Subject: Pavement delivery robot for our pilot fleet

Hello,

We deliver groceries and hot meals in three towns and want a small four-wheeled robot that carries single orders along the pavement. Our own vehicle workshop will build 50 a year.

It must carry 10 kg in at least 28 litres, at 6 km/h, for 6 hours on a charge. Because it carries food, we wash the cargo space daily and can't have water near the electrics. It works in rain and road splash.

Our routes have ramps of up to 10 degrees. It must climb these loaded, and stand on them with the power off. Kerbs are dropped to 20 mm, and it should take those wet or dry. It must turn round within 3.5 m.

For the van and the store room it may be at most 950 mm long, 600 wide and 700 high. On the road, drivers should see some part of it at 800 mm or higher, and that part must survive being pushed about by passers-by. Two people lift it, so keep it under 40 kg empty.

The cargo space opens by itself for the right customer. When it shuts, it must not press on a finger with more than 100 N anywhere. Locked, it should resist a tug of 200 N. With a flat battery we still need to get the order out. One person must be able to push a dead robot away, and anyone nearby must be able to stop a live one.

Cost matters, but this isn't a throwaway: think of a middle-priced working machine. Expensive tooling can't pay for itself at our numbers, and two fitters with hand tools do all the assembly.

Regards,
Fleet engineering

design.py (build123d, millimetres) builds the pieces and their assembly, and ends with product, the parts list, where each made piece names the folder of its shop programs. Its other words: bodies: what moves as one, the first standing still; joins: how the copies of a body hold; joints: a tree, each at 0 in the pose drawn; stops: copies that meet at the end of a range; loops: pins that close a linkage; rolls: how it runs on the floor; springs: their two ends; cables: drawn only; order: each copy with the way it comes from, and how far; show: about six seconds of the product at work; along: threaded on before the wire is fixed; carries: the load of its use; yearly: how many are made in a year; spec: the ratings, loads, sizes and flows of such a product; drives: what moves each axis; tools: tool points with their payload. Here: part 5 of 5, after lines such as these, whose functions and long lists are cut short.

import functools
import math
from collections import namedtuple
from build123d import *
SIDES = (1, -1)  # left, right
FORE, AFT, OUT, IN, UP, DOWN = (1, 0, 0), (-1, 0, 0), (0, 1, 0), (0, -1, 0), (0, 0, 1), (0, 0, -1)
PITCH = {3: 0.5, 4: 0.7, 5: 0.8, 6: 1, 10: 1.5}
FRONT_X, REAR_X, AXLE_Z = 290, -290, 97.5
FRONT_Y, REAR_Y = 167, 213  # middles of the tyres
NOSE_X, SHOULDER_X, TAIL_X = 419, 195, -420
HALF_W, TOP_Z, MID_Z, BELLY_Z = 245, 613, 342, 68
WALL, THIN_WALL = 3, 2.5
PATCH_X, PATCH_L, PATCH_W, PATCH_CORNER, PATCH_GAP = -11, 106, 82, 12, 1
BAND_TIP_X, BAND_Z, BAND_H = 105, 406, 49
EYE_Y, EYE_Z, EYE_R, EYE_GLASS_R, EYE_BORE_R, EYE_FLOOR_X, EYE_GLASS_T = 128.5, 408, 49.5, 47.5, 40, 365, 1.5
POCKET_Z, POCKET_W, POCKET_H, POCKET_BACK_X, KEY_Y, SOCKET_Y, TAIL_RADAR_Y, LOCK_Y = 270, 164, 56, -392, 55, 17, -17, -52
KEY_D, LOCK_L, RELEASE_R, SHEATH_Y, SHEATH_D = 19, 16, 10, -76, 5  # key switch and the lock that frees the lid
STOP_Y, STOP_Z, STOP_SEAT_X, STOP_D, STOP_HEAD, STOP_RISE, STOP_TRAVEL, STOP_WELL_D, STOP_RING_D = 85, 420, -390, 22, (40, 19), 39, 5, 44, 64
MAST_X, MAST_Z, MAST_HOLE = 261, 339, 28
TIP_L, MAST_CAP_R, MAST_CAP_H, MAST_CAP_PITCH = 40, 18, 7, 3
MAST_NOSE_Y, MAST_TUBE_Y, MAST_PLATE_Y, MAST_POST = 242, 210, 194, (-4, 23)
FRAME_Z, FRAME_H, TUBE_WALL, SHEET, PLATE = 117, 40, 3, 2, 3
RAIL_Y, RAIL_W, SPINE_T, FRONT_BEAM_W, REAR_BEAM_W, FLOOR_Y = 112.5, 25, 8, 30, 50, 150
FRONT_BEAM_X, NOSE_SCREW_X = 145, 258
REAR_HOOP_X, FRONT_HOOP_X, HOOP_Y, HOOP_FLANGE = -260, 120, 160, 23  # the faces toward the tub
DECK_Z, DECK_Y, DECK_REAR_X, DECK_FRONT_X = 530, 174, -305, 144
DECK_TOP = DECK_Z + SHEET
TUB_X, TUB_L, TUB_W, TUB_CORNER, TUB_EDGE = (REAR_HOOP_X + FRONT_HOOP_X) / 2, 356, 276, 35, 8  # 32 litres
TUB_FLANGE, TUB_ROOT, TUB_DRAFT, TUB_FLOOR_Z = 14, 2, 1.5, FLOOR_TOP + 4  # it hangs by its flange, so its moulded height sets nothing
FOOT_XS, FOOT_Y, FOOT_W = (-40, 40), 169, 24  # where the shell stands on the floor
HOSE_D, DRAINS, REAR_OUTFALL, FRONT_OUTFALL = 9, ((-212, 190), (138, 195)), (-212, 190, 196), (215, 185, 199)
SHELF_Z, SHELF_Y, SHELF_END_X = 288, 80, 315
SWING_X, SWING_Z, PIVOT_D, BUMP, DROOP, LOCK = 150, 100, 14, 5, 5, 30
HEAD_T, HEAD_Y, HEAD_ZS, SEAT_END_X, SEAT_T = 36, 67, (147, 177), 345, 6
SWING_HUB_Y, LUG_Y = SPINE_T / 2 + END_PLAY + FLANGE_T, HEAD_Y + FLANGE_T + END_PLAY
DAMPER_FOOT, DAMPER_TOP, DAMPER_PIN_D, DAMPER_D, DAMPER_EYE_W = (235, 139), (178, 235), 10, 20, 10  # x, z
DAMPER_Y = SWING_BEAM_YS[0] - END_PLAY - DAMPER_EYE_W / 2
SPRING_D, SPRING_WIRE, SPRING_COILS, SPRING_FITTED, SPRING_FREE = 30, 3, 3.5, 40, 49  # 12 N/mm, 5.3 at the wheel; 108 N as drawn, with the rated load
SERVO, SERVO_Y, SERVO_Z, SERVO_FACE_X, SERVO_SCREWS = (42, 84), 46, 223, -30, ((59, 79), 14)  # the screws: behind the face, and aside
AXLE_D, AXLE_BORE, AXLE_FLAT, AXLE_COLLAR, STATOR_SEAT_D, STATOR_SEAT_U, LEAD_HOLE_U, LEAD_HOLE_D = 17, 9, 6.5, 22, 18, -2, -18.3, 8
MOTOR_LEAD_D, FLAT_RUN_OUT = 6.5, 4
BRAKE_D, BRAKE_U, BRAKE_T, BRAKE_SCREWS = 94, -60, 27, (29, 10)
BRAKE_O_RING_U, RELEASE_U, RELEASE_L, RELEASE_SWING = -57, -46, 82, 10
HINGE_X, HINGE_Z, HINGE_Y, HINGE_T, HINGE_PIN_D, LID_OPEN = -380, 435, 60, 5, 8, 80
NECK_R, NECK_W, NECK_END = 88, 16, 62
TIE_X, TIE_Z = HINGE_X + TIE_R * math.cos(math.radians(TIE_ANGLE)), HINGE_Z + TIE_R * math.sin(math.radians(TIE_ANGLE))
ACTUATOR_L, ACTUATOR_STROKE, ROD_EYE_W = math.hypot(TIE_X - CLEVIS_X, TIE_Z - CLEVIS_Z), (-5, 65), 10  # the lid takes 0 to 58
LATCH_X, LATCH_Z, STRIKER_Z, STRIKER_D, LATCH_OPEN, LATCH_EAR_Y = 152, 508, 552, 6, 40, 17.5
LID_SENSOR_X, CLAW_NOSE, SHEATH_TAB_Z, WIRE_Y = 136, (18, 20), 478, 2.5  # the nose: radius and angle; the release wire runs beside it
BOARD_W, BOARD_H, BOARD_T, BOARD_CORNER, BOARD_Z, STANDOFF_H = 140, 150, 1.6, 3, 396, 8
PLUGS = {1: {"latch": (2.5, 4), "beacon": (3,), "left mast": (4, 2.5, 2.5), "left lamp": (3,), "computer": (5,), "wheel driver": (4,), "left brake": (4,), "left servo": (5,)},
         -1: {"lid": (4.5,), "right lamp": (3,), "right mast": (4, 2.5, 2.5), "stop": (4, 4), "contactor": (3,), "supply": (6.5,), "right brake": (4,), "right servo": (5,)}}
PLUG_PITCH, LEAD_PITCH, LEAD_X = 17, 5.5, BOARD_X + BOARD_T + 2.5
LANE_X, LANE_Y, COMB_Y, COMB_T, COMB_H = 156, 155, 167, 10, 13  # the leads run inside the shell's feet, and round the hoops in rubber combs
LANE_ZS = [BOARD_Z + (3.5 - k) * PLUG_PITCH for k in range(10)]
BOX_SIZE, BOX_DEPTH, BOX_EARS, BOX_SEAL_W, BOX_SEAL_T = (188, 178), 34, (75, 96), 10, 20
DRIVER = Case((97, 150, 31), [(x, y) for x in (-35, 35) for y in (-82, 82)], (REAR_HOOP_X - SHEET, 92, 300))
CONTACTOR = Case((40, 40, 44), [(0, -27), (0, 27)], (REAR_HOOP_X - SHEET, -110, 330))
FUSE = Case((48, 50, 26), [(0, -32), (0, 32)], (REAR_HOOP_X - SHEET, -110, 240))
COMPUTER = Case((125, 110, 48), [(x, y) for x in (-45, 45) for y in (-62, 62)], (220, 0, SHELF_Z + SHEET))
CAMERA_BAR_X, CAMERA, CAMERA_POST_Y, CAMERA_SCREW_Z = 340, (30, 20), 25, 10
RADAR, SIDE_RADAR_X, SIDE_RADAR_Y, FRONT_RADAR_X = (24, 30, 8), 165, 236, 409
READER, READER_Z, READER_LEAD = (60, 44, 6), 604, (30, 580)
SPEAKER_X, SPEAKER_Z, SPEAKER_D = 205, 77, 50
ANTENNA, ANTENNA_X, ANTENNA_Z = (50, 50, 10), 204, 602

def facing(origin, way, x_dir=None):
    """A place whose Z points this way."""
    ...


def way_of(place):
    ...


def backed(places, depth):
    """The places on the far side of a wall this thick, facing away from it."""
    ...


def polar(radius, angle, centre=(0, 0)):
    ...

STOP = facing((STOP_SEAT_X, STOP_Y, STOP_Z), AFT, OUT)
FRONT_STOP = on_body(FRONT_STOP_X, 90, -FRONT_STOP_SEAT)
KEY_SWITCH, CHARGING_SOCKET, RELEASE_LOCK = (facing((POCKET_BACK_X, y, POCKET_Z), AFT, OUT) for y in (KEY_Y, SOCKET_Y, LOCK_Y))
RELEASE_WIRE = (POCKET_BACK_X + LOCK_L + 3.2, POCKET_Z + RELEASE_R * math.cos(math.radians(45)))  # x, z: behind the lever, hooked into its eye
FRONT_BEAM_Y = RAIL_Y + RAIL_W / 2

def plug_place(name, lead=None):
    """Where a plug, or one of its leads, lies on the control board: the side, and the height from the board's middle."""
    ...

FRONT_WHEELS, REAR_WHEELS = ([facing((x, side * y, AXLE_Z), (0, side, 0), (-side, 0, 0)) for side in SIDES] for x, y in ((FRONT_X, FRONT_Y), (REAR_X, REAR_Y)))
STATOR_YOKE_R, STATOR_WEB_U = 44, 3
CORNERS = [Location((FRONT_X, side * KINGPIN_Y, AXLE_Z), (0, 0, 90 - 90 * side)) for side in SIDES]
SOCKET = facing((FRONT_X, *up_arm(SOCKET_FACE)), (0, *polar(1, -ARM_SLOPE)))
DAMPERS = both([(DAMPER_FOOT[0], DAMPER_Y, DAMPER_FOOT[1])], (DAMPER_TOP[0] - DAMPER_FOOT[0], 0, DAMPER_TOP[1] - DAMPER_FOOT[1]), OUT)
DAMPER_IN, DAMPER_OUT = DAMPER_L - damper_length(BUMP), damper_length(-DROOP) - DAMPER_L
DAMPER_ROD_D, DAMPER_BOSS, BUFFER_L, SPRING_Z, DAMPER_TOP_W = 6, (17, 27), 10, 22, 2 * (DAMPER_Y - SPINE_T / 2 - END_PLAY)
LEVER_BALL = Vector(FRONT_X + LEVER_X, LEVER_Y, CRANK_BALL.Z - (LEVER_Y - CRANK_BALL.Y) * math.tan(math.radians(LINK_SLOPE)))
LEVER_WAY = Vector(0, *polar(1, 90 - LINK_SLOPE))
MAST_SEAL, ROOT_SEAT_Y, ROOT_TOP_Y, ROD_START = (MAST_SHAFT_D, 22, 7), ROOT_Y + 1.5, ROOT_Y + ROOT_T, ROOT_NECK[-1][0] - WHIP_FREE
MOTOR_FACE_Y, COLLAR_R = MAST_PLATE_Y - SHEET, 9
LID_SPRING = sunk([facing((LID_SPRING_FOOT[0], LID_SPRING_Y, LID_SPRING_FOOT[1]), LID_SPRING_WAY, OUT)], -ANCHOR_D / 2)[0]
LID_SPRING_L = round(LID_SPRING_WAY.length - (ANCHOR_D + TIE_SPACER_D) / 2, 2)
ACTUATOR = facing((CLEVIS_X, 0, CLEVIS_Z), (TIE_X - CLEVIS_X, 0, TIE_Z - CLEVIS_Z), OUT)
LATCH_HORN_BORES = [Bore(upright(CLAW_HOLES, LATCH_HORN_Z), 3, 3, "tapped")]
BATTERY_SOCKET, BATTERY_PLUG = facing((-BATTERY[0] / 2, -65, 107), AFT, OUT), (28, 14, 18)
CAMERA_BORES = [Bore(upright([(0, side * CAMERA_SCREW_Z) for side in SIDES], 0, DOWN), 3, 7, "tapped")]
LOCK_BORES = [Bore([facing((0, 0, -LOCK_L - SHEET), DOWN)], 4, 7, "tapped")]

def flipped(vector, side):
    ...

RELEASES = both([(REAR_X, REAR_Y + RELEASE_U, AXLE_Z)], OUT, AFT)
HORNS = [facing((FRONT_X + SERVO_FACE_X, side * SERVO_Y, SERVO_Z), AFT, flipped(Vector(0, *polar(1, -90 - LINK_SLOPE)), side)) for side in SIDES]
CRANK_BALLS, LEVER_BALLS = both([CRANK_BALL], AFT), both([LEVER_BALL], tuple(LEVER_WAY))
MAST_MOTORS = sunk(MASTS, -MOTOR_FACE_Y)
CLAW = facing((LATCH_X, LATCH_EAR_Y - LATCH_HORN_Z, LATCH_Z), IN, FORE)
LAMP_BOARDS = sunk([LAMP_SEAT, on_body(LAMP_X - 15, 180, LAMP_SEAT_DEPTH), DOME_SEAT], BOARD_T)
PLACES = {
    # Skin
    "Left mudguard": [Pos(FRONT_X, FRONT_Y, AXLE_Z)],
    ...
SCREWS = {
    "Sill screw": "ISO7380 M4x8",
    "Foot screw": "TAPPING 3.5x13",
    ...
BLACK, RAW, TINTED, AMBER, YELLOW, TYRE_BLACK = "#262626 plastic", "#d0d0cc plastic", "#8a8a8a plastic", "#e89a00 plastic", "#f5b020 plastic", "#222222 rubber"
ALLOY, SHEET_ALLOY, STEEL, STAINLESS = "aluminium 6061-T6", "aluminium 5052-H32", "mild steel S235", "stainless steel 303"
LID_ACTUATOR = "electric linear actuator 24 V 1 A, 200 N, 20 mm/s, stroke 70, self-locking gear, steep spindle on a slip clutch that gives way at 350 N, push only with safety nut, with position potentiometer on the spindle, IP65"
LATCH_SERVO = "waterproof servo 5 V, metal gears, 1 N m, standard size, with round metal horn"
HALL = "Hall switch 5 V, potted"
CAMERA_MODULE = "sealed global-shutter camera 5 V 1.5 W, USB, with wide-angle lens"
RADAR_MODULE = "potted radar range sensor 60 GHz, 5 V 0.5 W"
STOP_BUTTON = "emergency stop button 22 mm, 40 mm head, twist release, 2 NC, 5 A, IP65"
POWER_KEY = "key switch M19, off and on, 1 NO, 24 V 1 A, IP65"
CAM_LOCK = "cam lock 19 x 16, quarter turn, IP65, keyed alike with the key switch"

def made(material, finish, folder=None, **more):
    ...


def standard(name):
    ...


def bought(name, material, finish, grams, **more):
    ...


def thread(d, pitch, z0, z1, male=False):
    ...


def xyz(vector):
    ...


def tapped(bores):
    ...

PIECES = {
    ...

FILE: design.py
    "Mast switch": bought(HALL, "PA6", "black plastic", 1),
    "Mast shaft": made(STAINLESS, "stainless steel"),
    "Mast set screw": standard("ISO4026 M4x6"),
    "Mast magnet": standard("MAGNET 4x2"),
    "Mast root": made("PA12", BLACK),
    "Root washer": bought("large washer ISO 7093 M5, 5.3 x 15 x 1.2", "stainless steel 304", "stainless steel", 1.4),
    "Mast whip": bought("close-wound spring joint for flag poles, 11.6 x 100, wire 2.5", "stainless spring steel 301", "stainless steel", 44),
    "Whip sleeve": bought("rubber sleeve 12 x 14 x 60, EPDM", "rubber EPDM", "#262626 rubber", 3),
    "Mast rod": made(ALLOY, "#2c2c2c paint"),
    "Mast tip": made("resin", YELLOW),
    "Mast cap": made("resin", AMBER),
    "Cap O-ring": standard("ORING 20x2"),
    # Lid works
    "Left hinge strut": made(SHEET_ALLOY, "aluminium"),
    "Right hinge strut": made(SHEET_ALLOY, "aluminium"),
    "Strut nut": standard("CLINCH M5"),
    "Lid stop nut": standard("ISO7040 M6"),
    "Anchor nut": standard("CLINCH M5"),
    "Spring anchor": bought("anchor post for tension springs, M5 x 6, 26 high", "stainless steel 303", "stainless steel", 7, threads=[thread(5, PITCH[5], 0, -6, male=True)]),
    "Lid spring": made("stainless steel 304", "stainless steel"),
    "Left gooseneck": made(ALLOY, "aluminium"),
    "Right gooseneck": made(ALLOY, "aluminium"),
    "Neck nut": standard("ISO7040 M5"),
    "Hinge bush": bought("flanged plain bush 8 x 10 x 5.5, flange 15, plastic", "PA6", "dark grey plastic", 0.4),
    "Hinge pin": made(STAINLESS, "stainless steel"),
    "Hinge clip": standard("DIN6799 6"),
    "Tie rod": made(STAINLESS, "stainless steel"),
    "Tie spacer": bought("spacer tube 10.2 x 12 x 52", "aluminium", "aluminium", 4.4),
    "Tie screw": standard("ISO10642 M5x16"),
    "Clevis": made(SHEET_ALLOY, "aluminium"),
    "Clevis nut": standard("CLINCH M5"),
    "Clevis pin": made(STAINLESS, "stainless steel"),
    "Clevis clip": standard("DIN6799 6"),
    "Actuator case": bought(LID_ACTUATOR, "aluminium", "aluminium", 190),
    "Actuator rod": bought(LID_ACTUATOR, "aluminium", "aluminium", 35),
    "Rear lid rib": made("PA12", RAW),
    "Front lid rib": made("PA12", RAW),
    "Lid pan": made(SHEET_ALLOY, "aluminium"),
    "Striker": standard("ISO2338 6x24"),
    "Lid magnet": standard("MAGNET 4x2"),
    "Lid switch": bought(HALL, "PA6", "black plastic", 1),
    "Latch bracket": made(SHEET_ALLOY, "aluminium"),
    "Latch nut": standard("CLINCH M3"),
    "Latch servo": bought(LATCH_SERVO, "PA6-GF30", "black plastic", 54),
    "Latch horn": bought(LATCH_SERVO, "aluminium", "aluminium", 4, threads=tapped(LATCH_HORN_BORES)),
    "Latch washer": standard("ISO7089 M3"),
    "Claw": made(STEEL, "zinc steel"),
    # Electrics
    "Battery": bought("lithium battery pack 24 V 30 Ah, 40 A, IP67, with protection board, thermistor, input for a key switch and keyed socket", "ABS", "#20406a plastic", 3700),
    "Battery plug": bought("keyed latching battery plug, 2 poles 60 A and 2 signal pins, IP67", "PA6", "orange plastic", 18),
    "Fuse holder": bought("sealed fuse box with fuses of 30, 10, 10 and 5 A, a through terminal and negative busbar", "PA6", "black plastic", 70),
    "Contactor": bought("sealed DC contactor, two poles 50 A, coil 24 V 2 W", "PA6", "black plastic", 130),
    "Wheel driver": bought("two-channel hub motor driver 24 V, 2 x 15 A, CAN, inhibit input, IP65", "aluminium", "black anodised aluminium", 400),
    "Computer": bought("fanless computer 24 V 15 W, IP65, with modem, satellite receiver and inertial unit", "aluminium", "aluminium", 550),
    "Standoff": standard("STANDOFF M3x8"),
    "Control board": made("FR4", "green plastic"),
    "Board seal": made("foam", "black foam"),
    "Left lead comb": made("foam", "black foam"),
    "Right lead comb": made("foam", "black foam"),
    "Board cover": made("PA12", RAW),
    "Lamp board": made("FR4", "white plastic"),
    "Camera bar": made(SHEET_ALLOY, "aluminium"),
    "Camera": bought(CAMERA_MODULE, "aluminium", "black anodised aluminium", 40, threads=tapped(CAMERA_BORES)),
    "Camera lens": bought(CAMERA_MODULE, "glass", "#14160e plastic", 3),
    "Side radar": bought(RADAR_MODULE, "PC", "black plastic", 8),
    "Front radar": bought(RADAR_MODULE, "PC", "black plastic", 8),
    "Tail radar": bought(RADAR_MODULE, "PC", "black plastic", 8),
    "Card reader": bought("NFC card reader module 5 V, USB", "PC", "black plastic", 15),
    "Antenna": bought("combined active satellite and mobile-network antenna, IP67, self-adhesive, with twin coaxial lead", "ABS", "black plastic", 45),
    "Speaker": bought("weatherproof speaker, 50 mm, 8 ohm 2 W", "steel", "zinc steel", 37),
    "Stop button": bought(STOP_BUTTON, "PA6", "black plastic", 24, threads=[thread(STOP_D, 1.5, -13, -0.5, male=True)]),
    "Stop head": bought(STOP_BUTTON, "PA6", "red plastic", 14),
    "Stop nut": bought("fixing ring M22 x 1.5", "PA6", "grey plastic", 2.5, threads=[thread(STOP_D, 1.5, 0, 6)]),
    "Charging socket": bought("female charging socket M16, 2 poles 10 A and drive-inhibit contact, touch-proof, IP67", "PA6", "black plastic", 10, threads=[thread(16, 1, -12, 0, male=True)]),
    "Socket nut": bought("panel nut M16 x 1", "brass", "nickel", 2.5, threads=[thread(16, 1, 0, 3)]),
    "Socket cap": bought("push-on sealing cap for the charging socket, EPDM, with tether", "rubber EPDM", "black rubber", 2.5),
    "Key switch": bought(POWER_KEY, "zinc alloy", "chrome", 20, threads=[thread(KEY_D, 1, -LOCK_L, 0, male=True)]),
    "Switch plug": bought(POWER_KEY, "zinc alloy", "chrome", 10),
    "Release lock": bought(CAM_LOCK, "zinc alloy", "chrome", 17, threads=[thread(KEY_D, 1, -LOCK_L, 0, male=True)]),
    "Release plug": bought(CAM_LOCK, "zinc alloy", "chrome", 13, threads=tapped(LOCK_BORES)),
    "Barrel nut": bought("panel nut M19 x 1", "steel", "zinc steel", 3.2, threads=[thread(KEY_D, 1, 0, 3)]),
    "Release lever": made(STEEL, "zinc steel"),
    **{name: standard(size) for name, size in SCREWS.items()},
}
for piece_name, entry in PIECES.items():
    if "folder" in entry:
        entry["folder"] = entry["folder"] or piece_name.lower().replace(" ", "_")

SIDE_NAMES = {1: "left", -1: "right"}


def placed(name, side=None):
    """Names and places of a piece's copies: all, or those of one side. In a name, * stands for the side."""
    if "*" in name:
        return placed(name.replace("*", SIDE_NAMES[side].capitalize()))
    found = [(f"{name}-{k}", place) for k, place in enumerate(PLACES.get(name, [Location()]), 1)]
    return found if side is None else found[:len(found) // 2] if side > 0 else found[len(found) // 2:]


def copies(*names, side=None):
    return [copy for name in names for copy, _ in placed(name, side)]


def join(how, host, *names):
    """Joins the copies of these pieces to those of the host, shared out evenly."""
    hosts = copies(host)
    return [[copy, hosts[k * len(hosts) // len(copies(name))], how] for name in names for k, copy in enumerate(copies(name))]


def coming(way, travel, then):
    """The way out of a place: one straight move, and then perhaps more."""
    return {"path": [xyz(Vector(way) * travel), *map(list, then)]} if then else {"from": xyz(way), "travel": travel}


def put(*names, side=None, way=UP, travel=40, then=None, only=slice(None)):
    """Steps that bring in a piece's copies, each from this way in its own coordinates. The parts of one bought unit come in together."""
    units = zip(*[placed(name, side)[only] for name in names])
    return [{"put": [copy for copy, _ in unit], **coming(way_of(unit[0][1] * facing((0, 0, 0), way)), travel, then)} for unit in units]


def fit(name, steps, way, travel, then=None):
    """Builds a group aside and brings it in."""
    return [{"group": name, "steps": steps}, {"put": ["@" + name], **coming(way, travel, then)}]


def with_nuts(sheet, *nuts):
    return [*put(sheet), *[step for name in nuts for step in put(name, way=DOWN if name == "Standoff" else UP, travel=10)]]


def rear_wheel_steps(side):
    name, inward, part = SIDE_NAMES[side], (0, -side, 0), functools.partial(put, side=side)
    stator = [*part("Rear axle"), *part("Lead sleeve", travel=20), *part("Stator core", "Stator windings", "Hall board", travel=50)]
    cover = [*part("Motor cover"), *part("Cover bearing inner ring", "Cover bearing outer ring"), *part("Axle seal", way=DOWN), *part("Encoder ring"), *part("Cover O-ring")]
    wheel = [*part("Motor rim"), *part("Magnet ring", way=DOWN), *part("Rim bearing inner ring", "Rim bearing outer ring", way=DOWN, travel=50),
             *fit(f"{name} stator", stator, inward, 60), *fit(f"{name} motor cover", cover, inward, 100), *part("Cover screw"),
             *part("Rear tyre", travel=60), *part("Rear reflector ring"), *part("Rear hub cap"),
             *part("Brake seal", way=DOWN, travel=85), *fit(f"{name} brake", [*part("Brake body", "Brake disc", "Brake lever"), *part("Brake O-ring", way=DOWN, travel=10)], inward, 90),
             *part("Axle block", way=DOWN, travel=50), *part("Brake screw", travel=60)]
    return [*fit(f"{name} wheel unit", wheel, DOWN, 100), *part("Axle cap", way=IN), *part("Clamp screw", travel=95)]


def corner_steps(side):
    name, outward, part = SIDE_NAMES[side], (0, side, 0), functools.partial(put, side=side)
    damper = [*part("Damper case", "Damper rod", "Bump stop"), *part("Spring", way=DOWN, travel=75), *part("Spring seat", way=DOWN)]
    head = [*part("* swing arm"), *part("Pivot bush"), *part("Steering servo", "Steering horn", way=FORE), *part("Servo screw"), *part("Crank"), *part("Crank screw")]
    link = [*part("Link rod"), *part("Upper link nut", way=DOWN), *part("Lower link nut", way=DOWN), *part("Upper rod end", "Crank ball"), *part("Lower rod end", "Lever ball"),
            *part("* knuckle plate", way=xyz(flipped(-LEVER_WAY, side))), *part("Lever ball screw")]
    knuckle = [*part("Knuckle"), *part("Stub axle", way=DOWN, travel=60), *part("Wheel shield", way=IN), *fit(f"{name} link", link, (0, -side, 0), 40), *part("Knuckle screw")]
    wheel = [*part("Front rim"), *part("Wheel bearing inner ring", "Wheel bearing outer ring"), *part("Wheel clip"), *part("Front tyre", travel=60), *part("Front reflector ring")]
    arm = [*part("Arm"), *part("Kingpin bearing inner ring", "Kingpin bearing outer ring"), *part("Kingpin sleeve"), *fit(f"{name} knuckle", knuckle, outward, 60),
           *part("Kingpin", travel=95), *part("Kingpin clip", way=AFT), *part("Hub spacer"), *fit(f"{name} front wheel", wheel, outward, 60), *part("Axle washer"), *part("Axle nut"),
           *part("Front hub cap"), *part("* mudguard", travel=130), *part("Mudguard screw", travel=12)]
    corner = [*head, *fit(f"{name} arm", arm, xyz(flipped(Vector(way_of(SOCKET)), side)), 40), *part("Arm pin"), *part("Crank ball screw"),
              *fit(f"{name} damper", damper, (0, -side, 0), 40), *part("Damper foot pin"), *part("Damper foot clip", way=AFT)]
    return fit(f"{name} corner", corner, FORE, 200)


def flank_steps(side):
    """What is bonded into one side of the shell, from within."""
    name, inward, part = SIDE_NAMES[side], (0, -side, 0), functools.partial(put, side=side)
    from_above = [(0, -side * 100, 0), (-250, 0, 0), (0, 0, 320)]
    motor = [*part("Mast plate"), *part("Mast gearbox", "Mast motor shaft", way=DOWN), *part("Mast motor screw"), *part("Mast switch")]
    drive = [*part("* mast housing"), *part("Mast bush"), *part("Mast seal", way=DOWN),
             *fit(f"{name} mast shaft", [*part("Mast shaft"), *part("Mast magnet")], inward, 50), *fit(f"{name} mast motor", motor, inward, 30), *part("Mast plate screw"), *part("Mast set screw")]
    eye = [*part("* eye cup"), *part("Lens ring", travel=60), *part("Lens hood", travel=60), *part("* eye glass", way=FORE, travel=60)]
    return [*part("* fairing", way=inward, travel=100), *part("* arch liner", way=inward, travel=60), *part("* sill", way=inward), *part("Shell foot", way=IN, travel=100),
            *part("* tail lamp", way=inward), *part("* band", way=inward, travel=100), *part("Side radar", then=from_above), *fit(f"{name} mast drive", drive, inward, 100),
            *fit(f"{name} eye", eye, AFT, 70, from_above)]


def mast_steps(side):
    part = functools.partial(put, side=side)
    name, outward = SIDE_NAMES[side], (0, side, 0)
    mast = [*part("Mast root"), *part("Mast whip"), *part("Whip sleeve", travel=90), *part("Mast rod", way=AFT), *part("Mast tip")]
    return [*fit(f"{name} mast", mast, outward, 40), *part("Root washer"), *part("Root screw"), *fit(f"{name} mast cap", [*part("Mast cap"), *part("Cap O-ring", way=DOWN, travel=10)], outward, 20)]


def strut_steps(side):
    part = functools.partial(put, side=side)
    anchor = [*put("Anchor nut", travel=10), *put("Spring anchor")] if side < 0 else []
    return [*fit(f"{SIDE_NAMES[side]} strut", [*part("* hinge strut"), *part("Strut nut", travel=10), *anchor], AFT, 60), *part("Strut screw", travel=55), *part("Bracket screw")]


def each_side(steps):
    return [step for side in SIDES for step in steps(side)]


LID_FRAME = [*put("Lid pan"), *put("Lid seal", way=DOWN), *put("Rear lid rib"), *put("Front lid rib"), *put("Lid pan screw"), *put("Striker", travel=30), *put("Lid magnet"),
             *put("Left gooseneck", way=OUT), *put("Right gooseneck", way=IN), *put("Neck screw", travel=25), *put("Neck nut", travel=15), *put("Hinge bush"),
             *fit("lid drive", [*put("Tie rod"), *put("Actuator case", "Actuator rod", way=AFT, travel=90), *put("Tie spacer", travel=60)], DOWN, 60), *put("Tie screw", travel=20)]
CAMERA_STEPS = [*put("Camera bar"), *put("Camera", "Camera lens"), *put("Camera screw")]
SHELL_STEPS = [*put("Shell"), *put("Front band", way=AFT, travel=60), *put("Front radar"), *put("Front gutter", way=DOWN, travel=150, then=[(-430, 0, 0), (0, 0, -420)]),
               *put("Antenna", travel=600), *each_side(flank_steps), *put("Beacon dome"), *put("Lamp board", way=DOWN),
               *fit("cameras", CAMERA_STEPS, AFT, 50), *put("Camera bar screw"),
               *put("Front stop collar", way=way_of(FRONT_STOP)), *put("Stop button", "Stop head", travel=70, only=slice(1, 2)), *put("Stop nut", only=slice(1, 2))]
TAIL_STEPS = [*put("Tail panel"), *put("Left tail rib", way=FORE), *put("Right tail rib", way=FORE), *put("Service pocket", way=FORE, travel=60), *put("Tail radar"),
              *put("Stop collar", way=AFT), *put("Stop button", "Stop head", travel=70, only=slice(1)), *put("Stop nut", only=slice(1)), *put("Charging socket", travel=50), *put("Socket nut"), *put("Socket cap"),
              *put("Key switch", "Switch plug", travel=60), *put("Release lock", "Release plug", travel=50), *put("Barrel nut"), *put("Release lever"), *put("Release screw")]
CHIN_STEPS = [*put("Chin"), *put("Hatch insert", only=slice(2)), *put("Speaker", way=DOWN), *put("Left inner liner"), *put("Right inner liner")]
ORDER = [
    *put("Rear beam"), *put("Rail", way=FORE), *put("Front beam", way=FORE), *put("Spine", way=FORE), *put("Lug", way=FORE), *put("Beam sleeve", travel=45), *put("Rivet nut", travel=15),
    *fit("floor", [*put("Floor"), *put("Battery pad", way=DOWN)], UP, 40),
    *fit("rear hoop", with_nuts("Rear hoop", "Rear hoop nut", "Clamp nut"), UP, 40), *each_side(rear_wheel_steps),
    *fit("clevis", with_nuts("Clevis", "Clevis nut"), UP, 40), *put("Clevis screw", travel=55),
    *put("Wheel driver"), *put("Contactor"), *put("Fuse holder"), *put("Unit screw"), *each_side(strut_steps),
    *fit("front hoop", with_nuts("Front hoop", "Front hoop nut", "Hoop foot nut", "Standoff"), UP, 40), *put("Hoop screw", travel=55), *put("Cable comb", way=OUT), *each_side(corner_steps),
    *put("Pivot pin", travel=165), *put("Pivot clip", way=AFT), *put("Damper top pin", travel=85), *put("Damper top clip", way=AFT),
    *fit("shelf", with_nuts("Shelf", "Shelf nut"), FORE, 40), *put("Shelf screw"),
    *put("Board seal"), *put("Left lead comb"), *put("Right lead comb"), *put("Control board"), *put("Board screw"), *put("Board cover"), *put("Board cover screw"), *put("Computer"), *put("Computer screw"),
    *fit("latch unit", [*with_nuts("Latch bracket", "Latch nut"), *put("Latch servo", "Latch horn"), *put("Latch washer"), *put("Latch screw")], FORE, 40), *put("Latch bracket screw"),
    *fit("deck", with_nuts("Deck", "Deck nut"), UP, 40), *put("Deck screw"), *put("Lid switch"), *put("Tub", travel=400),
    *put("Claw"), *put("Claw screw"), *fit("lid frame", LID_FRAME, AFT, 500), *put("Hinge pin"), *put("Hinge clip", way=AFT), *put("Clevis pin", travel=41, then=[(-50, 0, 0)]), *put("Clevis clip", way=AFT),
    *put("Lid stop", travel=15, then=[(-60, 0, 0)]), *put("Lid stop nut"), *put("Lid spring", way=FORE, travel=22, then=[(-80, 0, 0)]),
    *fit("shell", SHELL_STEPS, UP, 620), *put("Sill screw"), *put("Foot screw"),
    *fit("tail", TAIL_STEPS, AFT, 150), *put("Rib screw"),
    *fit("lid", [*put("Lid"), *put("Reader patch", way=DOWN), *put("Card reader"), *put("Lid pull")], UP, 120), *each_side(mast_steps),
    *fit("chin", CHIN_STEPS, xyz(Vector(-1, 0, -1).normalized()), 8, [(0, 0, -160)]), *put("Chin screw"), *put("Nose screw"), *fit("rear pan", [*put("Rear pan"), *put("Hatch insert", only=slice(2, 4))], DOWN, 100), *put("Pan screw"),
    *fit("battery", [*put("Battery tray"), *put("Battery", travel=80), *put("Battery plug")], DOWN, 100), *put("Skid", way=DOWN, travel=60), *put("Tray screw"), *put("Battery hatch", way=DOWN, travel=60), *put("Hatch screw"),
]

# Screws and nuts of wheels, steering and masts get medium thread locker, which no join names
JOINS = [
    *join("weld", "Rear beam", "Rail", "Beam sleeve"), *join("weld", "Front beam", "Rail", "Spine", "Lug"),
    *[[nut, tube, "crimp"] for nut, tube in zip(copies("Rivet nut"), [*(copies("Rail", side=side)[0] for side in (1, -1, 1, 1, -1, -1)), *copies("Rear beam", "Rear beam", "Front beam", "Front beam")])],
    *join("press", "Rear hoop", "Rear hoop nut", "Clamp nut"), *join("press", "Front hoop", "Front hoop nut", "Hoop foot nut", "Standoff"),
    *join("press", "Deck", "Deck nut"), *join("press", "Shelf", "Shelf nut"), *join("press", "Clevis", "Clevis nut"), *join("press", "Latch bracket", "Latch nut"),
    *[[comb, hoop, "glue"] for comb, hoop in zip(copies("Cable comb"), copies("Rear hoop", "Rear hoop", "Front hoop", "Front hoop"))],
    *join("glue", "Floor", "Battery pad"), *join("glue", "Deck", "Lid switch"), *join("glue", "Lid pan", "Lid seal"), *join("glue", "Front hoop", "Board seal", "Left lead comb", "Right lead comb"),
    *join("glue", "Shell", "Front band", "Beacon dome", "Front stop collar", "Shell foot", "Front gutter",
          *[f"{side} {name}" for side in ("Left", "Right") for name in ("fairing", "arch liner", "sill", "tail lamp", "band", "eye cup", "mast housing")]),
    *join("glue", "Tail panel", "Left tail rib", "Right tail rib", "Service pocket", "Stop collar"), *join("glue", "Service pocket", "Tail radar"), *join("glue", "Front band", "Front radar"),
    *join("glue", "Front gutter", "Antenna"), *join("press", "Charging socket", "Socket cap"), *join("press", "Battery", "Battery plug"), *join("press", "Right hinge strut", "Anchor nut"),
    *join("glue", "Camera", "Camera lens"), *join("glue", "Chin", "Speaker", "Left inner liner", "Right inner liner"),
    *[[insert, host, "press"] for insert, host in zip(copies("Hatch insert"), copies("Chin", "Chin", "Rear pan", "Rear pan"))],
    *[[board, lens, "glue"] for board, lens in zip(copies("Lamp board"), copies("Left tail lamp", "Right tail lamp", "Beacon dome"))],
    *[[copy, copies(host, side=side)[0], how] for side in SIDES
      for how, host, names in (("glue", "* eye cup", ("* eye glass", "Lens ring", "Lens hood")), ("glue", "* band", ("Side radar",)), ("glue", "* mast housing", ("Mast seal",)), ("press", "* mast housing", ("Mast bush",)),
                               ("press", "* hinge strut", ("Strut nut",)), ("press", "* gooseneck", ("Hinge bush",)), ("press", "* swing arm", ("Pivot bush", "Arm pin")))
      for copy in copies(*names, side=side)],
    *join("glue", "Motor rim", "Magnet ring", "Rear reflector ring", "Rear hub cap"), *join("press", "Motor rim", "Rim bearing outer ring", "Rear tyre"),
    *join("press", "Motor cover", "Cover bearing outer ring", "Axle seal", "Brake seal"), *join("glue", "Motor cover", "Encoder ring"), *join("glue", "Stator windings", "Hall board"),
    *join("press", "Rear axle", "Lead sleeve", "Stator core"),
    *join("press", "Arm", "Arm pin", "Kingpin bearing outer ring"), *join("press", "Kingpin bearing inner ring", "Kingpin sleeve"), *join("press", "Knuckle", "Stub axle"),
    *join("press", "Front rim", "Wheel bearing outer ring", "Front tyre"), *join("glue", "Front rim", "Front reflector ring"), *join("snap", "Front rim", "Front hub cap", "Wheel clip"),
    *join("glue", "Mast plate", "Mast switch"), *join("glue", "Mast shaft", "Mast magnet"), *join("glue", "Mast whip", "Mast root", "Mast rod"), *join("glue", "Mast rod", "Mast tip"),
    *join("press", "Cap O-ring", "Mast cap", "Mast root"), *join("glue", "Front lid rib", "Striker", "Lid magnet"),
    *join("glue", "Lid", "Rear lid rib", "Front lid rib", "Reader patch", "Lid pull"), *join("glue", "Reader patch", "Card reader"),
]

SIDE_BODIES = {
    "rear wheel": ("Motor rim", "Motor cover", "Cover screw", "Cover O-ring", "Axle seal", "Magnet ring", "Encoder ring", "Rim bearing outer ring", "Cover bearing outer ring",
                   "Brake disc", "Brake seal", "Rear tyre", "Rear reflector ring", "Rear hub cap"),
    "brake lever": ("Brake lever",),
    "arm": ("* swing arm", "Pivot bush", "Arm", "Arm pin", "Kingpin bearing outer ring", "Steering servo", "Servo screw", "Damper foot pin", "Damper foot clip"),
    "damper": ("Damper case",),
    "damper rod": ("Damper rod", "Bump stop", "Spring seat"),
    "knuckle": ("Knuckle", "Kingpin", "Kingpin clip", "Kingpin sleeve", "Kingpin bearing inner ring", "Wheel shield", "* knuckle plate", "Knuckle screw", "* mudguard", "Mudguard screw",
                "Stub axle", "Hub spacer", "Wheel bearing inner ring", "Axle washer", "Axle nut", "Lever ball", "Lever ball screw"),
    "front wheel": ("Front rim", "Wheel bearing outer ring", "Wheel clip", "Front tyre", "Front reflector ring", "Front hub cap"),
    "crank": ("Steering horn", "Crank", "Crank screw", "Crank ball", "Crank ball screw"),
    "link": ("Upper rod end", "Lower rod end", "Link rod", "Upper link nut", "Lower link nut"),
    "mast": ("Mast motor shaft", "Mast shaft", "Mast set screw", "Mast magnet", "Mast root", "Root washer", "Root screw", "Mast whip", "Whip sleeve", "Mast rod", "Mast tip", "Mast cap", "Cap O-ring"),
}
BODIES = {
    "frame": copies("Rear beam"),
    **{f"{SIDE_NAMES[side]} {body}": copies(*names, side=side) for side in SIDES for body, names in SIDE_BODIES.items()},
    "lid": copies("Lid", "Reader patch", "Lid pull", "Card reader", "Rear lid rib", "Front lid rib", "Lid pan", "Lid seal", "Lid pan screw", "Striker", "Lid magnet", "Left gooseneck", "Right gooseneck",
                  "Neck screw", "Neck nut", "Hinge bush", "Tie rod", "Tie spacer", "Tie screw"),
    "actuator": copies("Actuator case"), "actuator rod": copies("Actuator rod"), "claw": copies("Latch horn", "Claw", "Claw screw"), "stop head": ["Stop head-1"], "front stop head": ["Stop head-2"],
    "tub": copies("Tub"), "switch plug": copies("Switch plug"), "release plug": copies("Release plug", "Release lever", "Release screw"),
}


def joint(name, kind, base, moves, at, axis, travel=None, **more):
    return {"name": name, "type": kind, "on": base, "moves": moves, "at": xyz(at), "axis": xyz(axis), **({"range": travel} if travel else {}), **more}

def side_joints(side):
    s, k = SIDE_NAMES[side], SIDES.index(side)
    return [joint(f"{s} rear wheel", "hinge", "frame", f"{s} rear wheel", REAR_WHEELS[k].position, OUT),
            joint(f"{s} brake release", "hinge", "frame", f"{s} brake lever", RELEASES[k].position, (0, 0, side), [0, RELEASE_SWING], holds_by=copies("Brake body", "Brake lever", side=side)),
            joint(f"{s} swing", "hinge", "frame", f"{s} arm", (SWING_X, side * (SWING_HUB_Y + HEAD_Y) / 2, SWING_Z), IN, [-DROOP, BUMP]),
            joint(f"{s} damper swing", "hinge", "frame", f"{s} damper", (DAMPER_TOP[0], side * DAMPER_Y, DAMPER_TOP[1]), OUT, [-3, 3]),
            joint(f"{s} damper stroke", "slide", f"{s} damper", f"{s} damper rod", DAMPERS[k].position, way_of(DAMPERS[k]), xyz((-DAMPER_OUT, DAMPER_IN))),
            joint(f"{s} steering", "hinge", f"{s} arm", f"{s} knuckle", CORNERS[k].position, UP, [-LOCK, LOCK], after={f"{s} swing": 0}),
            joint(f"{s} front wheel", "hinge", f"{s} knuckle", f"{s} front wheel", FRONT_WHEELS[k].position, OUT),
            joint(f"{s} crank", "hinge", f"{s} arm", f"{s} crank", HORNS[k].position, (side, 0, 0), [-45, 45]),
            joint(f"{s} link", "ball", f"{s} crank", f"{s} link", CRANK_BALLS[k].position, AFT, {"tilt": [-25, 25], "lean": [-25, 25], "turn": [-60, 60]}),
            joint(f"{s} mast", "hinge", "frame", f"{s} mast", MAST_MOTORS[k].position, OUT, [0, 90])]


# Only the rear wheels have true brakes; masts and lid are held by their self-locking gears
def side_drives(side):
    s = SIDE_NAMES[side]
    return [{"joint": f"{s} rear wheel", "by": copies("Stator core", "Magnet ring", side=side), "rated": 5, "peak": 12, "speed": 990, "brake": True},
            {"joint": f"{s} steering", "by": copies("Steering servo", "Steering horn", side=side), "rated": 4.4, "peak": 8, "speed": 90},
            {"joint": f"{s} mast", "by": copies("Mast gearbox", "Mast motor shaft", side=side), "rated": 1.5, "peak": 1.5, "speed": 30, "brake": True}]


JOINTS = [
    *each_side(side_joints),
    joint("latch", "hinge", "frame", "claw", CLAW.position, OUT, [0, LATCH_OPEN]),
    joint("lid", "hinge", "frame", "lid", (HINGE_X, 0, HINGE_Z), IN, [0, LID_OPEN], after={"latch": LATCH_OPEN}),
    joint("actuator swing", "hinge", "frame", "actuator", ACTUATOR.position, OUT, [-5, 5]),
    joint("actuator stroke", "slide", "actuator", "actuator rod", ACTUATOR.position, way_of(ACTUATOR), list(ACTUATOR_STROKE)),
    joint("tub", "slide", "frame", "tub", (TUB_X, 0, DECK_TOP), UP, [0, TOP_Z - TUB_FLOOR_Z], comes_out=True, holds_by="hand", after={"latch": LATCH_OPEN, "lid": LID_OPEN}),
    joint("stop button", "slide", "frame", "stop head", STOP.position, FORE, [0, STOP_TRAVEL], holds_by=["Stop button-1", "Stop head-1"]),
    joint("front stop button", "slide", "frame", "front stop head", FRONT_STOP.position, way_of(backed([FRONT_STOP], 0)[0]), [0, STOP_TRAVEL], holds_by=["Stop button-2", "Stop head-2"]),
    joint("power key", "hinge", "frame", "switch plug", KEY_SWITCH.position, FORE, [0, 90], holds_by=copies("Key switch", "Switch plug")),
    joint("lid release", "hinge", "frame", "release plug", RELEASE_LOCK.position, AFT, [0, 90], holds_by=copies("Release lock", "Release plug")),
]


def cable(d, *corners, finish="black rubber"):
    """A cable along straight runs, bent to 3.2 diameters at each corner. A corner lies on the frame, unless a body's name stands before it."""
    bodies = [corner[0] if len(corner) == 4 else "frame" for corner in corners]
    points = [Vector(*corner[-3:]) for corner in corners]
    ways = [(b - a).normalized() for a, b in zip(points, points[1:])]
    through = [[bodies[0], xyz(points[0]), xyz(ways[0])]]
    for body, point, before, after in zip(bodies[1:], points[1:], ways, ways[1:]):
        back = 3.2 * d * math.tan(math.radians(before.get_angle(after)) / 2)
        through += [[body, xyz(point - before * back), xyz(before)], [body, xyz(point + after * back), xyz(after)]]
    return {"d": d, "finish": finish, "through": [*through, [bodies[-1], xyz(points[-1]), xyz(ways[-1])]]}


def lead(name, *corners, number=0, **look):
    """A cable from its plug on the control board, out through the foam wall."""
    side, z = plug_place(name, number)
    return cable(PLUGS[side][name][number], *[(LEAD_X, side * y, BOARD_Z + z) for y in (BOARD_W / 2 - 4, BOX_SIZE[0] / 2 + 18)], *corners, **look)


def lane(side, z):
    """Rearward through the front comb, along the tub and into the rear comb."""
    return [(x, side * y, z) for x, y in ((LANE_X, COMB_Y), (FRONT_HOOP_X - 8, COMB_Y), (FOOT_XS[1] + 40, LANE_Y), (REAR_HOOP_X + 45, LANE_Y), (REAR_HOOP_X + 10, COMB_Y))]


def tail_lead(name, x, *corners, **look):
    """A lead that leaves its lane at x, behind the rear hoop."""
    side, z = plug_place(name)
    return lead(name, (LANE_X, side * (COMB_Y - 30), BOARD_Z + z), *lane(side, BOARD_Z + z), (x, side * COMB_Y, BOARD_Z + z), *corners, **look)


def to_computer(z, x):
    """From behind the rear hoop along the left lane to the computer's side."""
    return [(-300, COMB_Y, z), *lane(1, z)[::-1], (LANE_X, 105, z), (LANE_X + 20, 82, z), (x, 82, z), (x, COMPUTER.size[1] / 2, z)]


def to_battery(k):
    """The k-th of the three leads that run side by side: from behind the rear hoop down past the floor, and under the rail to the battery's plug."""
    x, y, z, plug = -164 + 7 * k, BATTERY_SOCKET.position.Y + 8 * (1 - k), 214 + 8 * k, BATTERY_SOCKET.position
    return [(-318 - 7 * k, -COMB_Y, z), (x, -COMB_Y, z), (x, -FLOOR_Y - 8, 145), (x, -FRONT_BEAM_Y - 8, plug.Z), (x, y, plug.Z), (plug.X - 4, y, plug.Z)]


def point(place, x, y, z):
    return tuple((place * Pos(x, y, z)).position)


def side_cables(side):
    s, k = SIDE_NAMES[side], SIDES.index(side)
    mast_z, top, computer_y, computer_x = BOARD_Z + plug_place(f"{s} mast")[1], SHELF_Z + SHEET, COMPUTER.size[1] / 2, COMPUTER.at[0] + COMPUTER.size[0] / 2
    driver_y, switch_y, axle_y = DRIVER.at[1] + side * 14, side * (MAST_PLATE_Y + 5), side * 80
    motor_lead = [(-332, 92, 196)] if side > 0 else [(-340, driver_y, 203), (-342, axle_y, 196)]
    return [
        cable(MOTOR_LEAD_D, (REAR_HOOP_X - 21, driver_y, DRIVER.at[2] - DRIVER.size[1] / 2), (REAR_HOOP_X - 21, driver_y, 203), *motor_lead, (-331, side * 52, 160), (-328, side * 50, 113),
              (REAR_X - 4, side * 56, 106), (REAR_X, side * 90, AXLE_Z), (REAR_X, side * (REAR_Y + LEAD_HOLE_U), AXLE_Z), (REAR_X, side * (REAR_Y + STATOR_WEB_U - 2), AXLE_Z + STATOR_WEB_U - 2 - LEAD_HOLE_U)),
        tail_lead(f"{s} brake", REAR_X, (REAR_X, side * (HOOP_Y - 2), 325), (REAR_X, side * (HOOP_Y - 2), AXLE_Z + BRAKE_D / 2)),
        tail_lead(f"{s} lamp", -315, point(LAMP_BOARDS[k], 0, 0, -22), point(LAMP_BOARDS[k], 0, 0, 0)),
        lead(f"{s} servo", (168, side * 104, 336), (172, side * 74, 329), (190, side * 74, top + 6), (335, side * 74, top + 6), (f"{s} arm", 330, side * SERVO_Y, 268), (f"{s} arm", 330, side * SERVO_Y, SERVO_Z + SERVO[0] / 2)),
        lead(f"{s} mast", (172, side * 135, mast_z - 5), (172, side * 179.5, MAST_Z), (MAST_X - 62.5, side * 179.5, MAST_Z)),
        lead(f"{s} mast", (180, side * 128, mast_z - 15), (195, switch_y, MAST_Z + 25), (235, switch_y, MAST_Z + COLLAR_R + 4), (MAST_X - 3, switch_y, MAST_Z + COLLAR_R + 4), number=1),
        lead(f"{s} mast", (180, side * 124, mast_z - 25), (185, switch_y, MAST_Z + 10), (215, switch_y, MAST_Z), (MAST_X - COLLAR_R - 7, switch_y, MAST_Z), number=2),
        cable(4, (CAMERA_BAR_X, side * EYE_Y, EYE_Z), (310, side * EYE_Y, EYE_Z), (310, side * 32, top + 25), (computer_x, side * 32, top + 25)),
        cable(HOSE_D, *[(x, side * y, z) for x, y, z in ((*DRAINS[0], DECK_Z - 10), REAR_OUTFALL)], finish="clear"),
        cable(HOSE_D, *[(x, side * y, z) for x, y, z in ((*DRAINS[1], DECK_Z - 10), (*DRAINS[1], 285), (*FRONT_OUTFALL[:2], 245), FRONT_OUTFALL)], finish="clear"),
        cable(3, (SIDE_RADAR_X, side * (SIDE_RADAR_Y - RADAR[2]), BAND_Z), (SIDE_RADAR_X, side * 205, BAND_Z), (260, side * 130, 420), (260, side * 85, top + 30), (260, side * computer_y, top + 30)),
    ]


# Supply rails
#   Battery, 24 V 40 A: its output is off until the key switch is turned. Two cores of 6 mm2 carry 35 A at peak to the fuse box.
#   Wheels, 24 A at peak: 30 A fuse, first pole of the contactor, wheel driver, on 6 mm2.
#   RUN, 9 A at peak: 10 A fuse, second pole of the contactor, back to the fuse box's through terminal, plug "supply" (two pins of 10 A and two cores of 0.75 mm2 each way). It feeds the steering servos, the bridges of lid and masts, and the brakes.
#   Logic, 24 V 2 A at peak: 5 A fuse, plug "supply". It feeds the computer, the contactor's coil, and the board's converters: 12 V 3 A for the lamps, 5 V 3 A for latch, switches and controller.
#   Charging, 7 A: socket, 10 A fuse, battery. The charger's plug bridges the third contact, which inhibits the wheel driver.
#   The two stop buttons carry only the contactor's coil, 0.1 A, in series with each other and the board's watchdog switch; their second contacts tell the controller. A stop cuts all these drives, and the brakes close.
# Drivers and inputs
#   Hub motors, 12 A at peak on 1.5 mm2, Hall sensors, encoders: wheel driver, one lead each through the axle. Wheel driver: CAN, plug "wheel driver".
#   Brakes, 0.5 A: switches on the board, plugs "left brake" and "right brake". Steering servos, 2.7 A at peak: RUN and CAN, plugs "left servo" and "right servo" (3 A a pin).
#   Mast motors, 24 V 0.7 A stalled, and their end switches: bridges and inputs, plugs "left mast" and "right mast".
#   Lid actuator, 1.5 A at the bridge's limit, and its potentiometer: plug "lid". A lid switch that stays open after the stroke tells of something caught.
#   Latch servo, 5 V 2 A stalled, and lid switch: plug "latch". Lamps, 12 V 35 mA: switches, plugs "left lamp", "right lamp" and "beacon".
#   Stop buttons: plug "stop", one lead each. Contactor coil: plug "contactor". Computer, 24 V 15 W and CAN: plug "computer". Cameras, radars, card reader, speaker and antenna: the computer.
# Without power, the key of the release lock pulls the claw open by a Bowden cable; then lid, tail and fuses can be reached
# Leads to what is bonded into shell and tail have a service loop and an inline plug, which are left out
REAR_UNIT_X = REAR_HOOP_X - SHEET
FUSE_FACE_X, FUSE_SIDE_Y, FUSE_TOP, CONTACTOR_FOOT = REAR_UNIT_X - FUSE.size[2], FUSE.at[1] + FUSE.size[0] / 2, FUSE.at[2] + FUSE.size[1] / 2, CONTACTOR.at[2] - CONTACTOR.size[1] / 2
DRIVER_SIDE_Y, MAIN_D, CLAW_EYE = DRIVER.at[1] - DRIVER.size[0] / 2, 5.5, point(CLAW, *polar(*CLAW_NOSE), PLATE / 2 - WIRE_Y)
CABLES = [
    cable(MAIN_D, (FUSE_FACE_X, FUSE.at[1] - 10, 220), (-318, FUSE.at[1] - 10, 220), *to_battery(0), finish="red rubber"),
    cable(MAIN_D, (FUSE_FACE_X, FUSE.at[1], 228), (-325, FUSE.at[1], 228), *to_battery(1)),
    cable(3, point(KEY_SWITCH, 0, 0, -28), (-352, KEY_Y, POCKET_Z), (-352, KEY_Y - 20, 232), (-352, -100, 232), *to_battery(2)),
    *[cable(d, (REAR_UNIT_X - 16, FUSE.at[1] + y, FUSE_TOP), (REAR_UNIT_X - 16, FUSE.at[1] + y, CONTACTOR_FOOT), finish="red rubber") for d, y in ((MAIN_D, 12), (MAIN_D, 0), (MAIN_D, -12))],
    cable(MAIN_D, (REAR_UNIT_X - 14, CONTACTOR.at[1] + CONTACTOR.size[0] / 2, CONTACTOR.at[2]), (REAR_UNIT_X - 14, DRIVER_SIDE_Y, CONTACTOR.at[2]), finish="red rubber"),
    cable(MAIN_D, (REAR_UNIT_X - 10, FUSE_SIDE_Y, 250), (REAR_UNIT_X - 10, DRIVER_SIDE_Y, 250)),
    cable(5, point(CHARGING_SOCKET, 0, -2, -16), (-358, SOCKET_Y, POCKET_Z + 2), (-358, -30, 245), (-358, -80, 245), (-330, FUSE.at[1] + 14, 245), (FUSE_FACE_X, FUSE.at[1] + 14, 245), finish="red rubber"),
    cable(2.5, point(CHARGING_SOCKET, 3, 4, -16), (-366, SOCKET_Y + 3, POCKET_Z - 4), (-350, 36, 250), (-315, 36, 250), (REAR_UNIT_X - 18, 30, 262), (REAR_UNIT_X - 18, DRIVER_SIDE_Y, 262)),
    tail_lead("supply", -316, (-316, -COMB_Y, 256), (-316, FUSE.at[1] - 10, 256), (FUSE_FACE_X, FUSE.at[1] - 10, 256), finish="red rubber"),
    cable(1.5, ("release plug", RELEASE_WIRE[0], LOCK_Y - RELEASE_R * math.sin(math.radians(45)), RELEASE_WIRE[1]), (RELEASE_WIRE[0], SHEATH_Y, RELEASE_WIRE[1]), finish="steel"),
    cable(SHEATH_D, (RELEASE_WIRE[0], SHEATH_Y, RELEASE_WIRE[1]), (RELEASE_WIRE[0], -110, RELEASE_WIRE[1]), (-335, -152, LANE_ZS[-1]), (-295, -COMB_Y, LANE_ZS[-1]), *lane(-1, LANE_ZS[-1])[::-1],
          (182, -130, 315), (185, -85, 380), (LATCH_X + CLAW_NOSE[0], WIRE_Y, 425), (LATCH_X + CLAW_NOSE[0], WIRE_Y, SHEATH_TAB_Z - SHEET / 2)),
    cable(1.5, (LATCH_X + CLAW_NOSE[0], WIRE_Y, SHEATH_TAB_Z - SHEET / 2), ("claw", *CLAW_EYE), finish="steel"),
    cable(4, (ANTENNA_X, -ANTENNA[1] / 2, ANTENNA_Z - 5), (ANTENNA_X, -60, ANTENNA_Z - 8), (215, -80, 530), (215, -80, 322), (215, -COMPUTER.size[1] / 2, 322)),
    tail_lead("contactor", -298, (-298, -148, 375), (-298, -148, CONTACTOR.at[2]), (-298, CONTACTOR.at[1] - CONTACTOR.size[0] / 2, CONTACTOR.at[2])),
    tail_lead("stop", -300, (-300, -130, 404), (-272, -90, 404), (-272, STOP_Y, 404), (-305, STOP_Y, STOP_Z), point(STOP, 0, 0, -34), number=1),
    lead("stop", (170, -106, 402), (250, -100, 440), point(FRONT_STOP, 0, 0, -60), point(FRONT_STOP, 0, 0, -34)),
    tail_lead("wheel driver", -289, (-289, DRIVER.at[1] + DRIVER.size[0] / 2, BOARD_Z + plug_place("wheel driver")[1])),
    tail_lead("lid", -295, (-340, -130, 410), (-352, -85, 245), (-335, -70, 215), ("actuator", *point(ACTUATOR, -40, 0, 25)), ("actuator", *point(ACTUATOR, -15, 0, 25))),
    lead("latch", (182, 108, 530), (160, 30, DECK_TOP + 5), (LID_SENSOR_X, 22, DECK_TOP + 3), (LID_SENSOR_X, 3, DECK_TOP + 3)),
    lead("latch", (165, 112, 470), (162, 85, LATCH_Z), (162, LATCH_EAR_Y + 26.7, LATCH_Z), number=1),
    lead("beacon", (205, 105, 470), point(LAMP_BOARDS[2], 0, 0, -35), point(LAMP_BOARDS[2], 0, 0, 0)),
    lead("computer", (170, 108, 385), (182, 80, 370), (200, 80, 330), (200, COMPUTER.size[1] / 2, 330)),
    cable(3, (FRONT_RADAR_X - RADAR[2], 0, BAND_Z), (375, 0, BAND_Z), (345, 0, SHELF_Z + 25), (COMPUTER.at[0] + COMPUTER.size[0] / 2, 0, SHELF_Z + 25)),
    cable(3, (POCKET_BACK_X + THIN_WALL + RADAR[2], TAIL_RADAR_Y, POCKET_Z + 8), (-368, TAIL_RADAR_Y, POCKET_Z + 8), (-364, 0, LANE_ZS[-1]), (-362, 85, LANE_ZS[-1]), *to_computer(LANE_ZS[-1], 220)),
    cable(3, (SPEAKER_X, 0, SPEAKER_Z + 16), (SPEAKER_X, 0, 105), (NOSE_SCREW_X - 15, 15, 105), (300, 15, 112), (328, 15, 145), (328, 15, SHELF_Z + 15),
          (COMPUTER.at[0] + COMPUTER.size[0] / 2, 15, SHELF_Z + 15)),
    cable(3, ("lid", PATCH_X - READER[0] / 2, 0, READER_Z - 3), ("lid", -70, 0, READER_Z - 3), ("lid", -200, *READER_LEAD), ("lid", -280, *READER_LEAD), ("lid", -325, 44, 535),
          *[("lid", x, 50, z) for x, z in (polar(NECK_R, angle, (HINGE_X, HINGE_Z)) for angle in (55, 30, 5))], ("lid", HINGE_X, 46, HINGE_Z), (HINGE_X + 5, 12, HINGE_Z - 12),
          (HINGE_X + 5, 25, 370), (HINGE_X + 8, 85, 345), *to_computer(LANE_ZS[-2], 240)),
    *each_side(side_cables),
]

LEVEL = {"left swing": 0, "right swing": 0}
product = {
    "name": "6R delivery robot",
    "yearly": 50,
    "pieces": PIECES,
    "bodies": BODIES,
    "joins": JOINS,
    "joints": JOINTS,
    "loops": [*[{"type": "ball", "between": [f"{SIDE_NAMES[side]} link", f"{SIDE_NAMES[side]} knuckle"], "at": xyz(flipped(LEVER_BALL, side)), "axis": xyz(flipped(LEVER_WAY, side))} for side in SIDES],
              *[{"between": [f"{SIDE_NAMES[side]} damper rod", f"{SIDE_NAMES[side]} arm"], "at": xyz(damper.position), "axis": list(OUT)} for side, damper in zip(SIDES, DAMPERS)],
              {"between": ["actuator rod", "lid"], "at": xyz((TIE_X, 0, TIE_Z)), "axis": list(OUT)}],
    "stops": [{"joint": f"{SIDE_NAMES[side]} swing", "at": angle, "between": copies("Damper case", stop, side=side)} for side in SIDES for angle, stop in ((-DROOP, "Damper rod"), (BUMP, "Bump stop"))]
    + [{"joint": "lid", "at": LID_OPEN, "between": copies("* gooseneck", "Lid stop", side=side)} for side in SIDES] + [{"joint": "tub", "at": 0, "between": ["Tub-1", "Deck-1"]}],
    "springs": [{"copy": copies("Spring", side=side)[0], "from": [f"{SIDE_NAMES[side]} damper rod", xyz(point(damper, 0, 0, SPRING_Z))],
                 "to": [f"{SIDE_NAMES[side]} damper", xyz(point(damper, 0, 0, SPRING_Z + SPRING_FITTED))]} for side, damper in zip(SIDES, DAMPERS)]
    + [{"copy": "Lid spring-1", "from": ["frame", xyz(LID_SPRING.position)], "to": ["lid", xyz(point(LID_SPRING, 0, 0, LID_SPRING_L))]}],
    "drives": [*each_side(side_drives),
               {"joint": "lid", "by": copies("Actuator case", "Actuator rod"), "rated": 6.4, "peak": 6.4, "speed": 26, "brake": True},
               {"joint": "latch", "by": copies("Latch servo", "Latch horn"), "rated": 0.3, "peak": 1, "speed": 300}],
    "rolls": {"along": list(FORE),
              "wheels": [[f"{SIDE_NAMES[side]} {end.lower()} wheel", *copies(f"{end} tyre", side=side)] for end in ("Rear", "Front") for side in SIDES]},
    "tools": [{"on": "Tub-1", "at": [TUB_X, 0, TUB_FLOOR_Z + WALL], "payload_kg": 10}],
    "carries": [{"on": ["Tub-1"], "newtons": 100}],
    "cables": CABLES,
    "order": ORDER,
    "show": [{"move": {"left mast": 90, "right mast": 90}, "seconds": 1},
             {"move": {"roll": 300, **LEVEL, "left swing": 4}, "seconds": 0.5},
             {"move": {"roll": 600, **LEVEL, "right swing": 4}, "seconds": 0.5},
             {"move": {"roll": 900, **LEVEL}, "seconds": 0.5},
             {"move": {"left steering": 28, "right steering": 22, **LEVEL}, "seconds": 0.6},
             {"move": {"left steering": -22, "right steering": -28, **LEVEL}, "seconds": 0.8},
             {"move": {"left steering": 0, "right steering": 0, **LEVEL, "latch": LATCH_OPEN}, "seconds": 0.6},
             {"move": {"lid": LID_OPEN}, "seconds": 1.5},
             {"light": True, "seconds": 0.5}],
    "spec": {"grams": 36000, "size": [NOSE_X - TAIL_X, 2 * (ROOT_TOP_Y + MAST_CAP_H), None], "volts": 24, "watts": 80, "run_hours": 6},
}
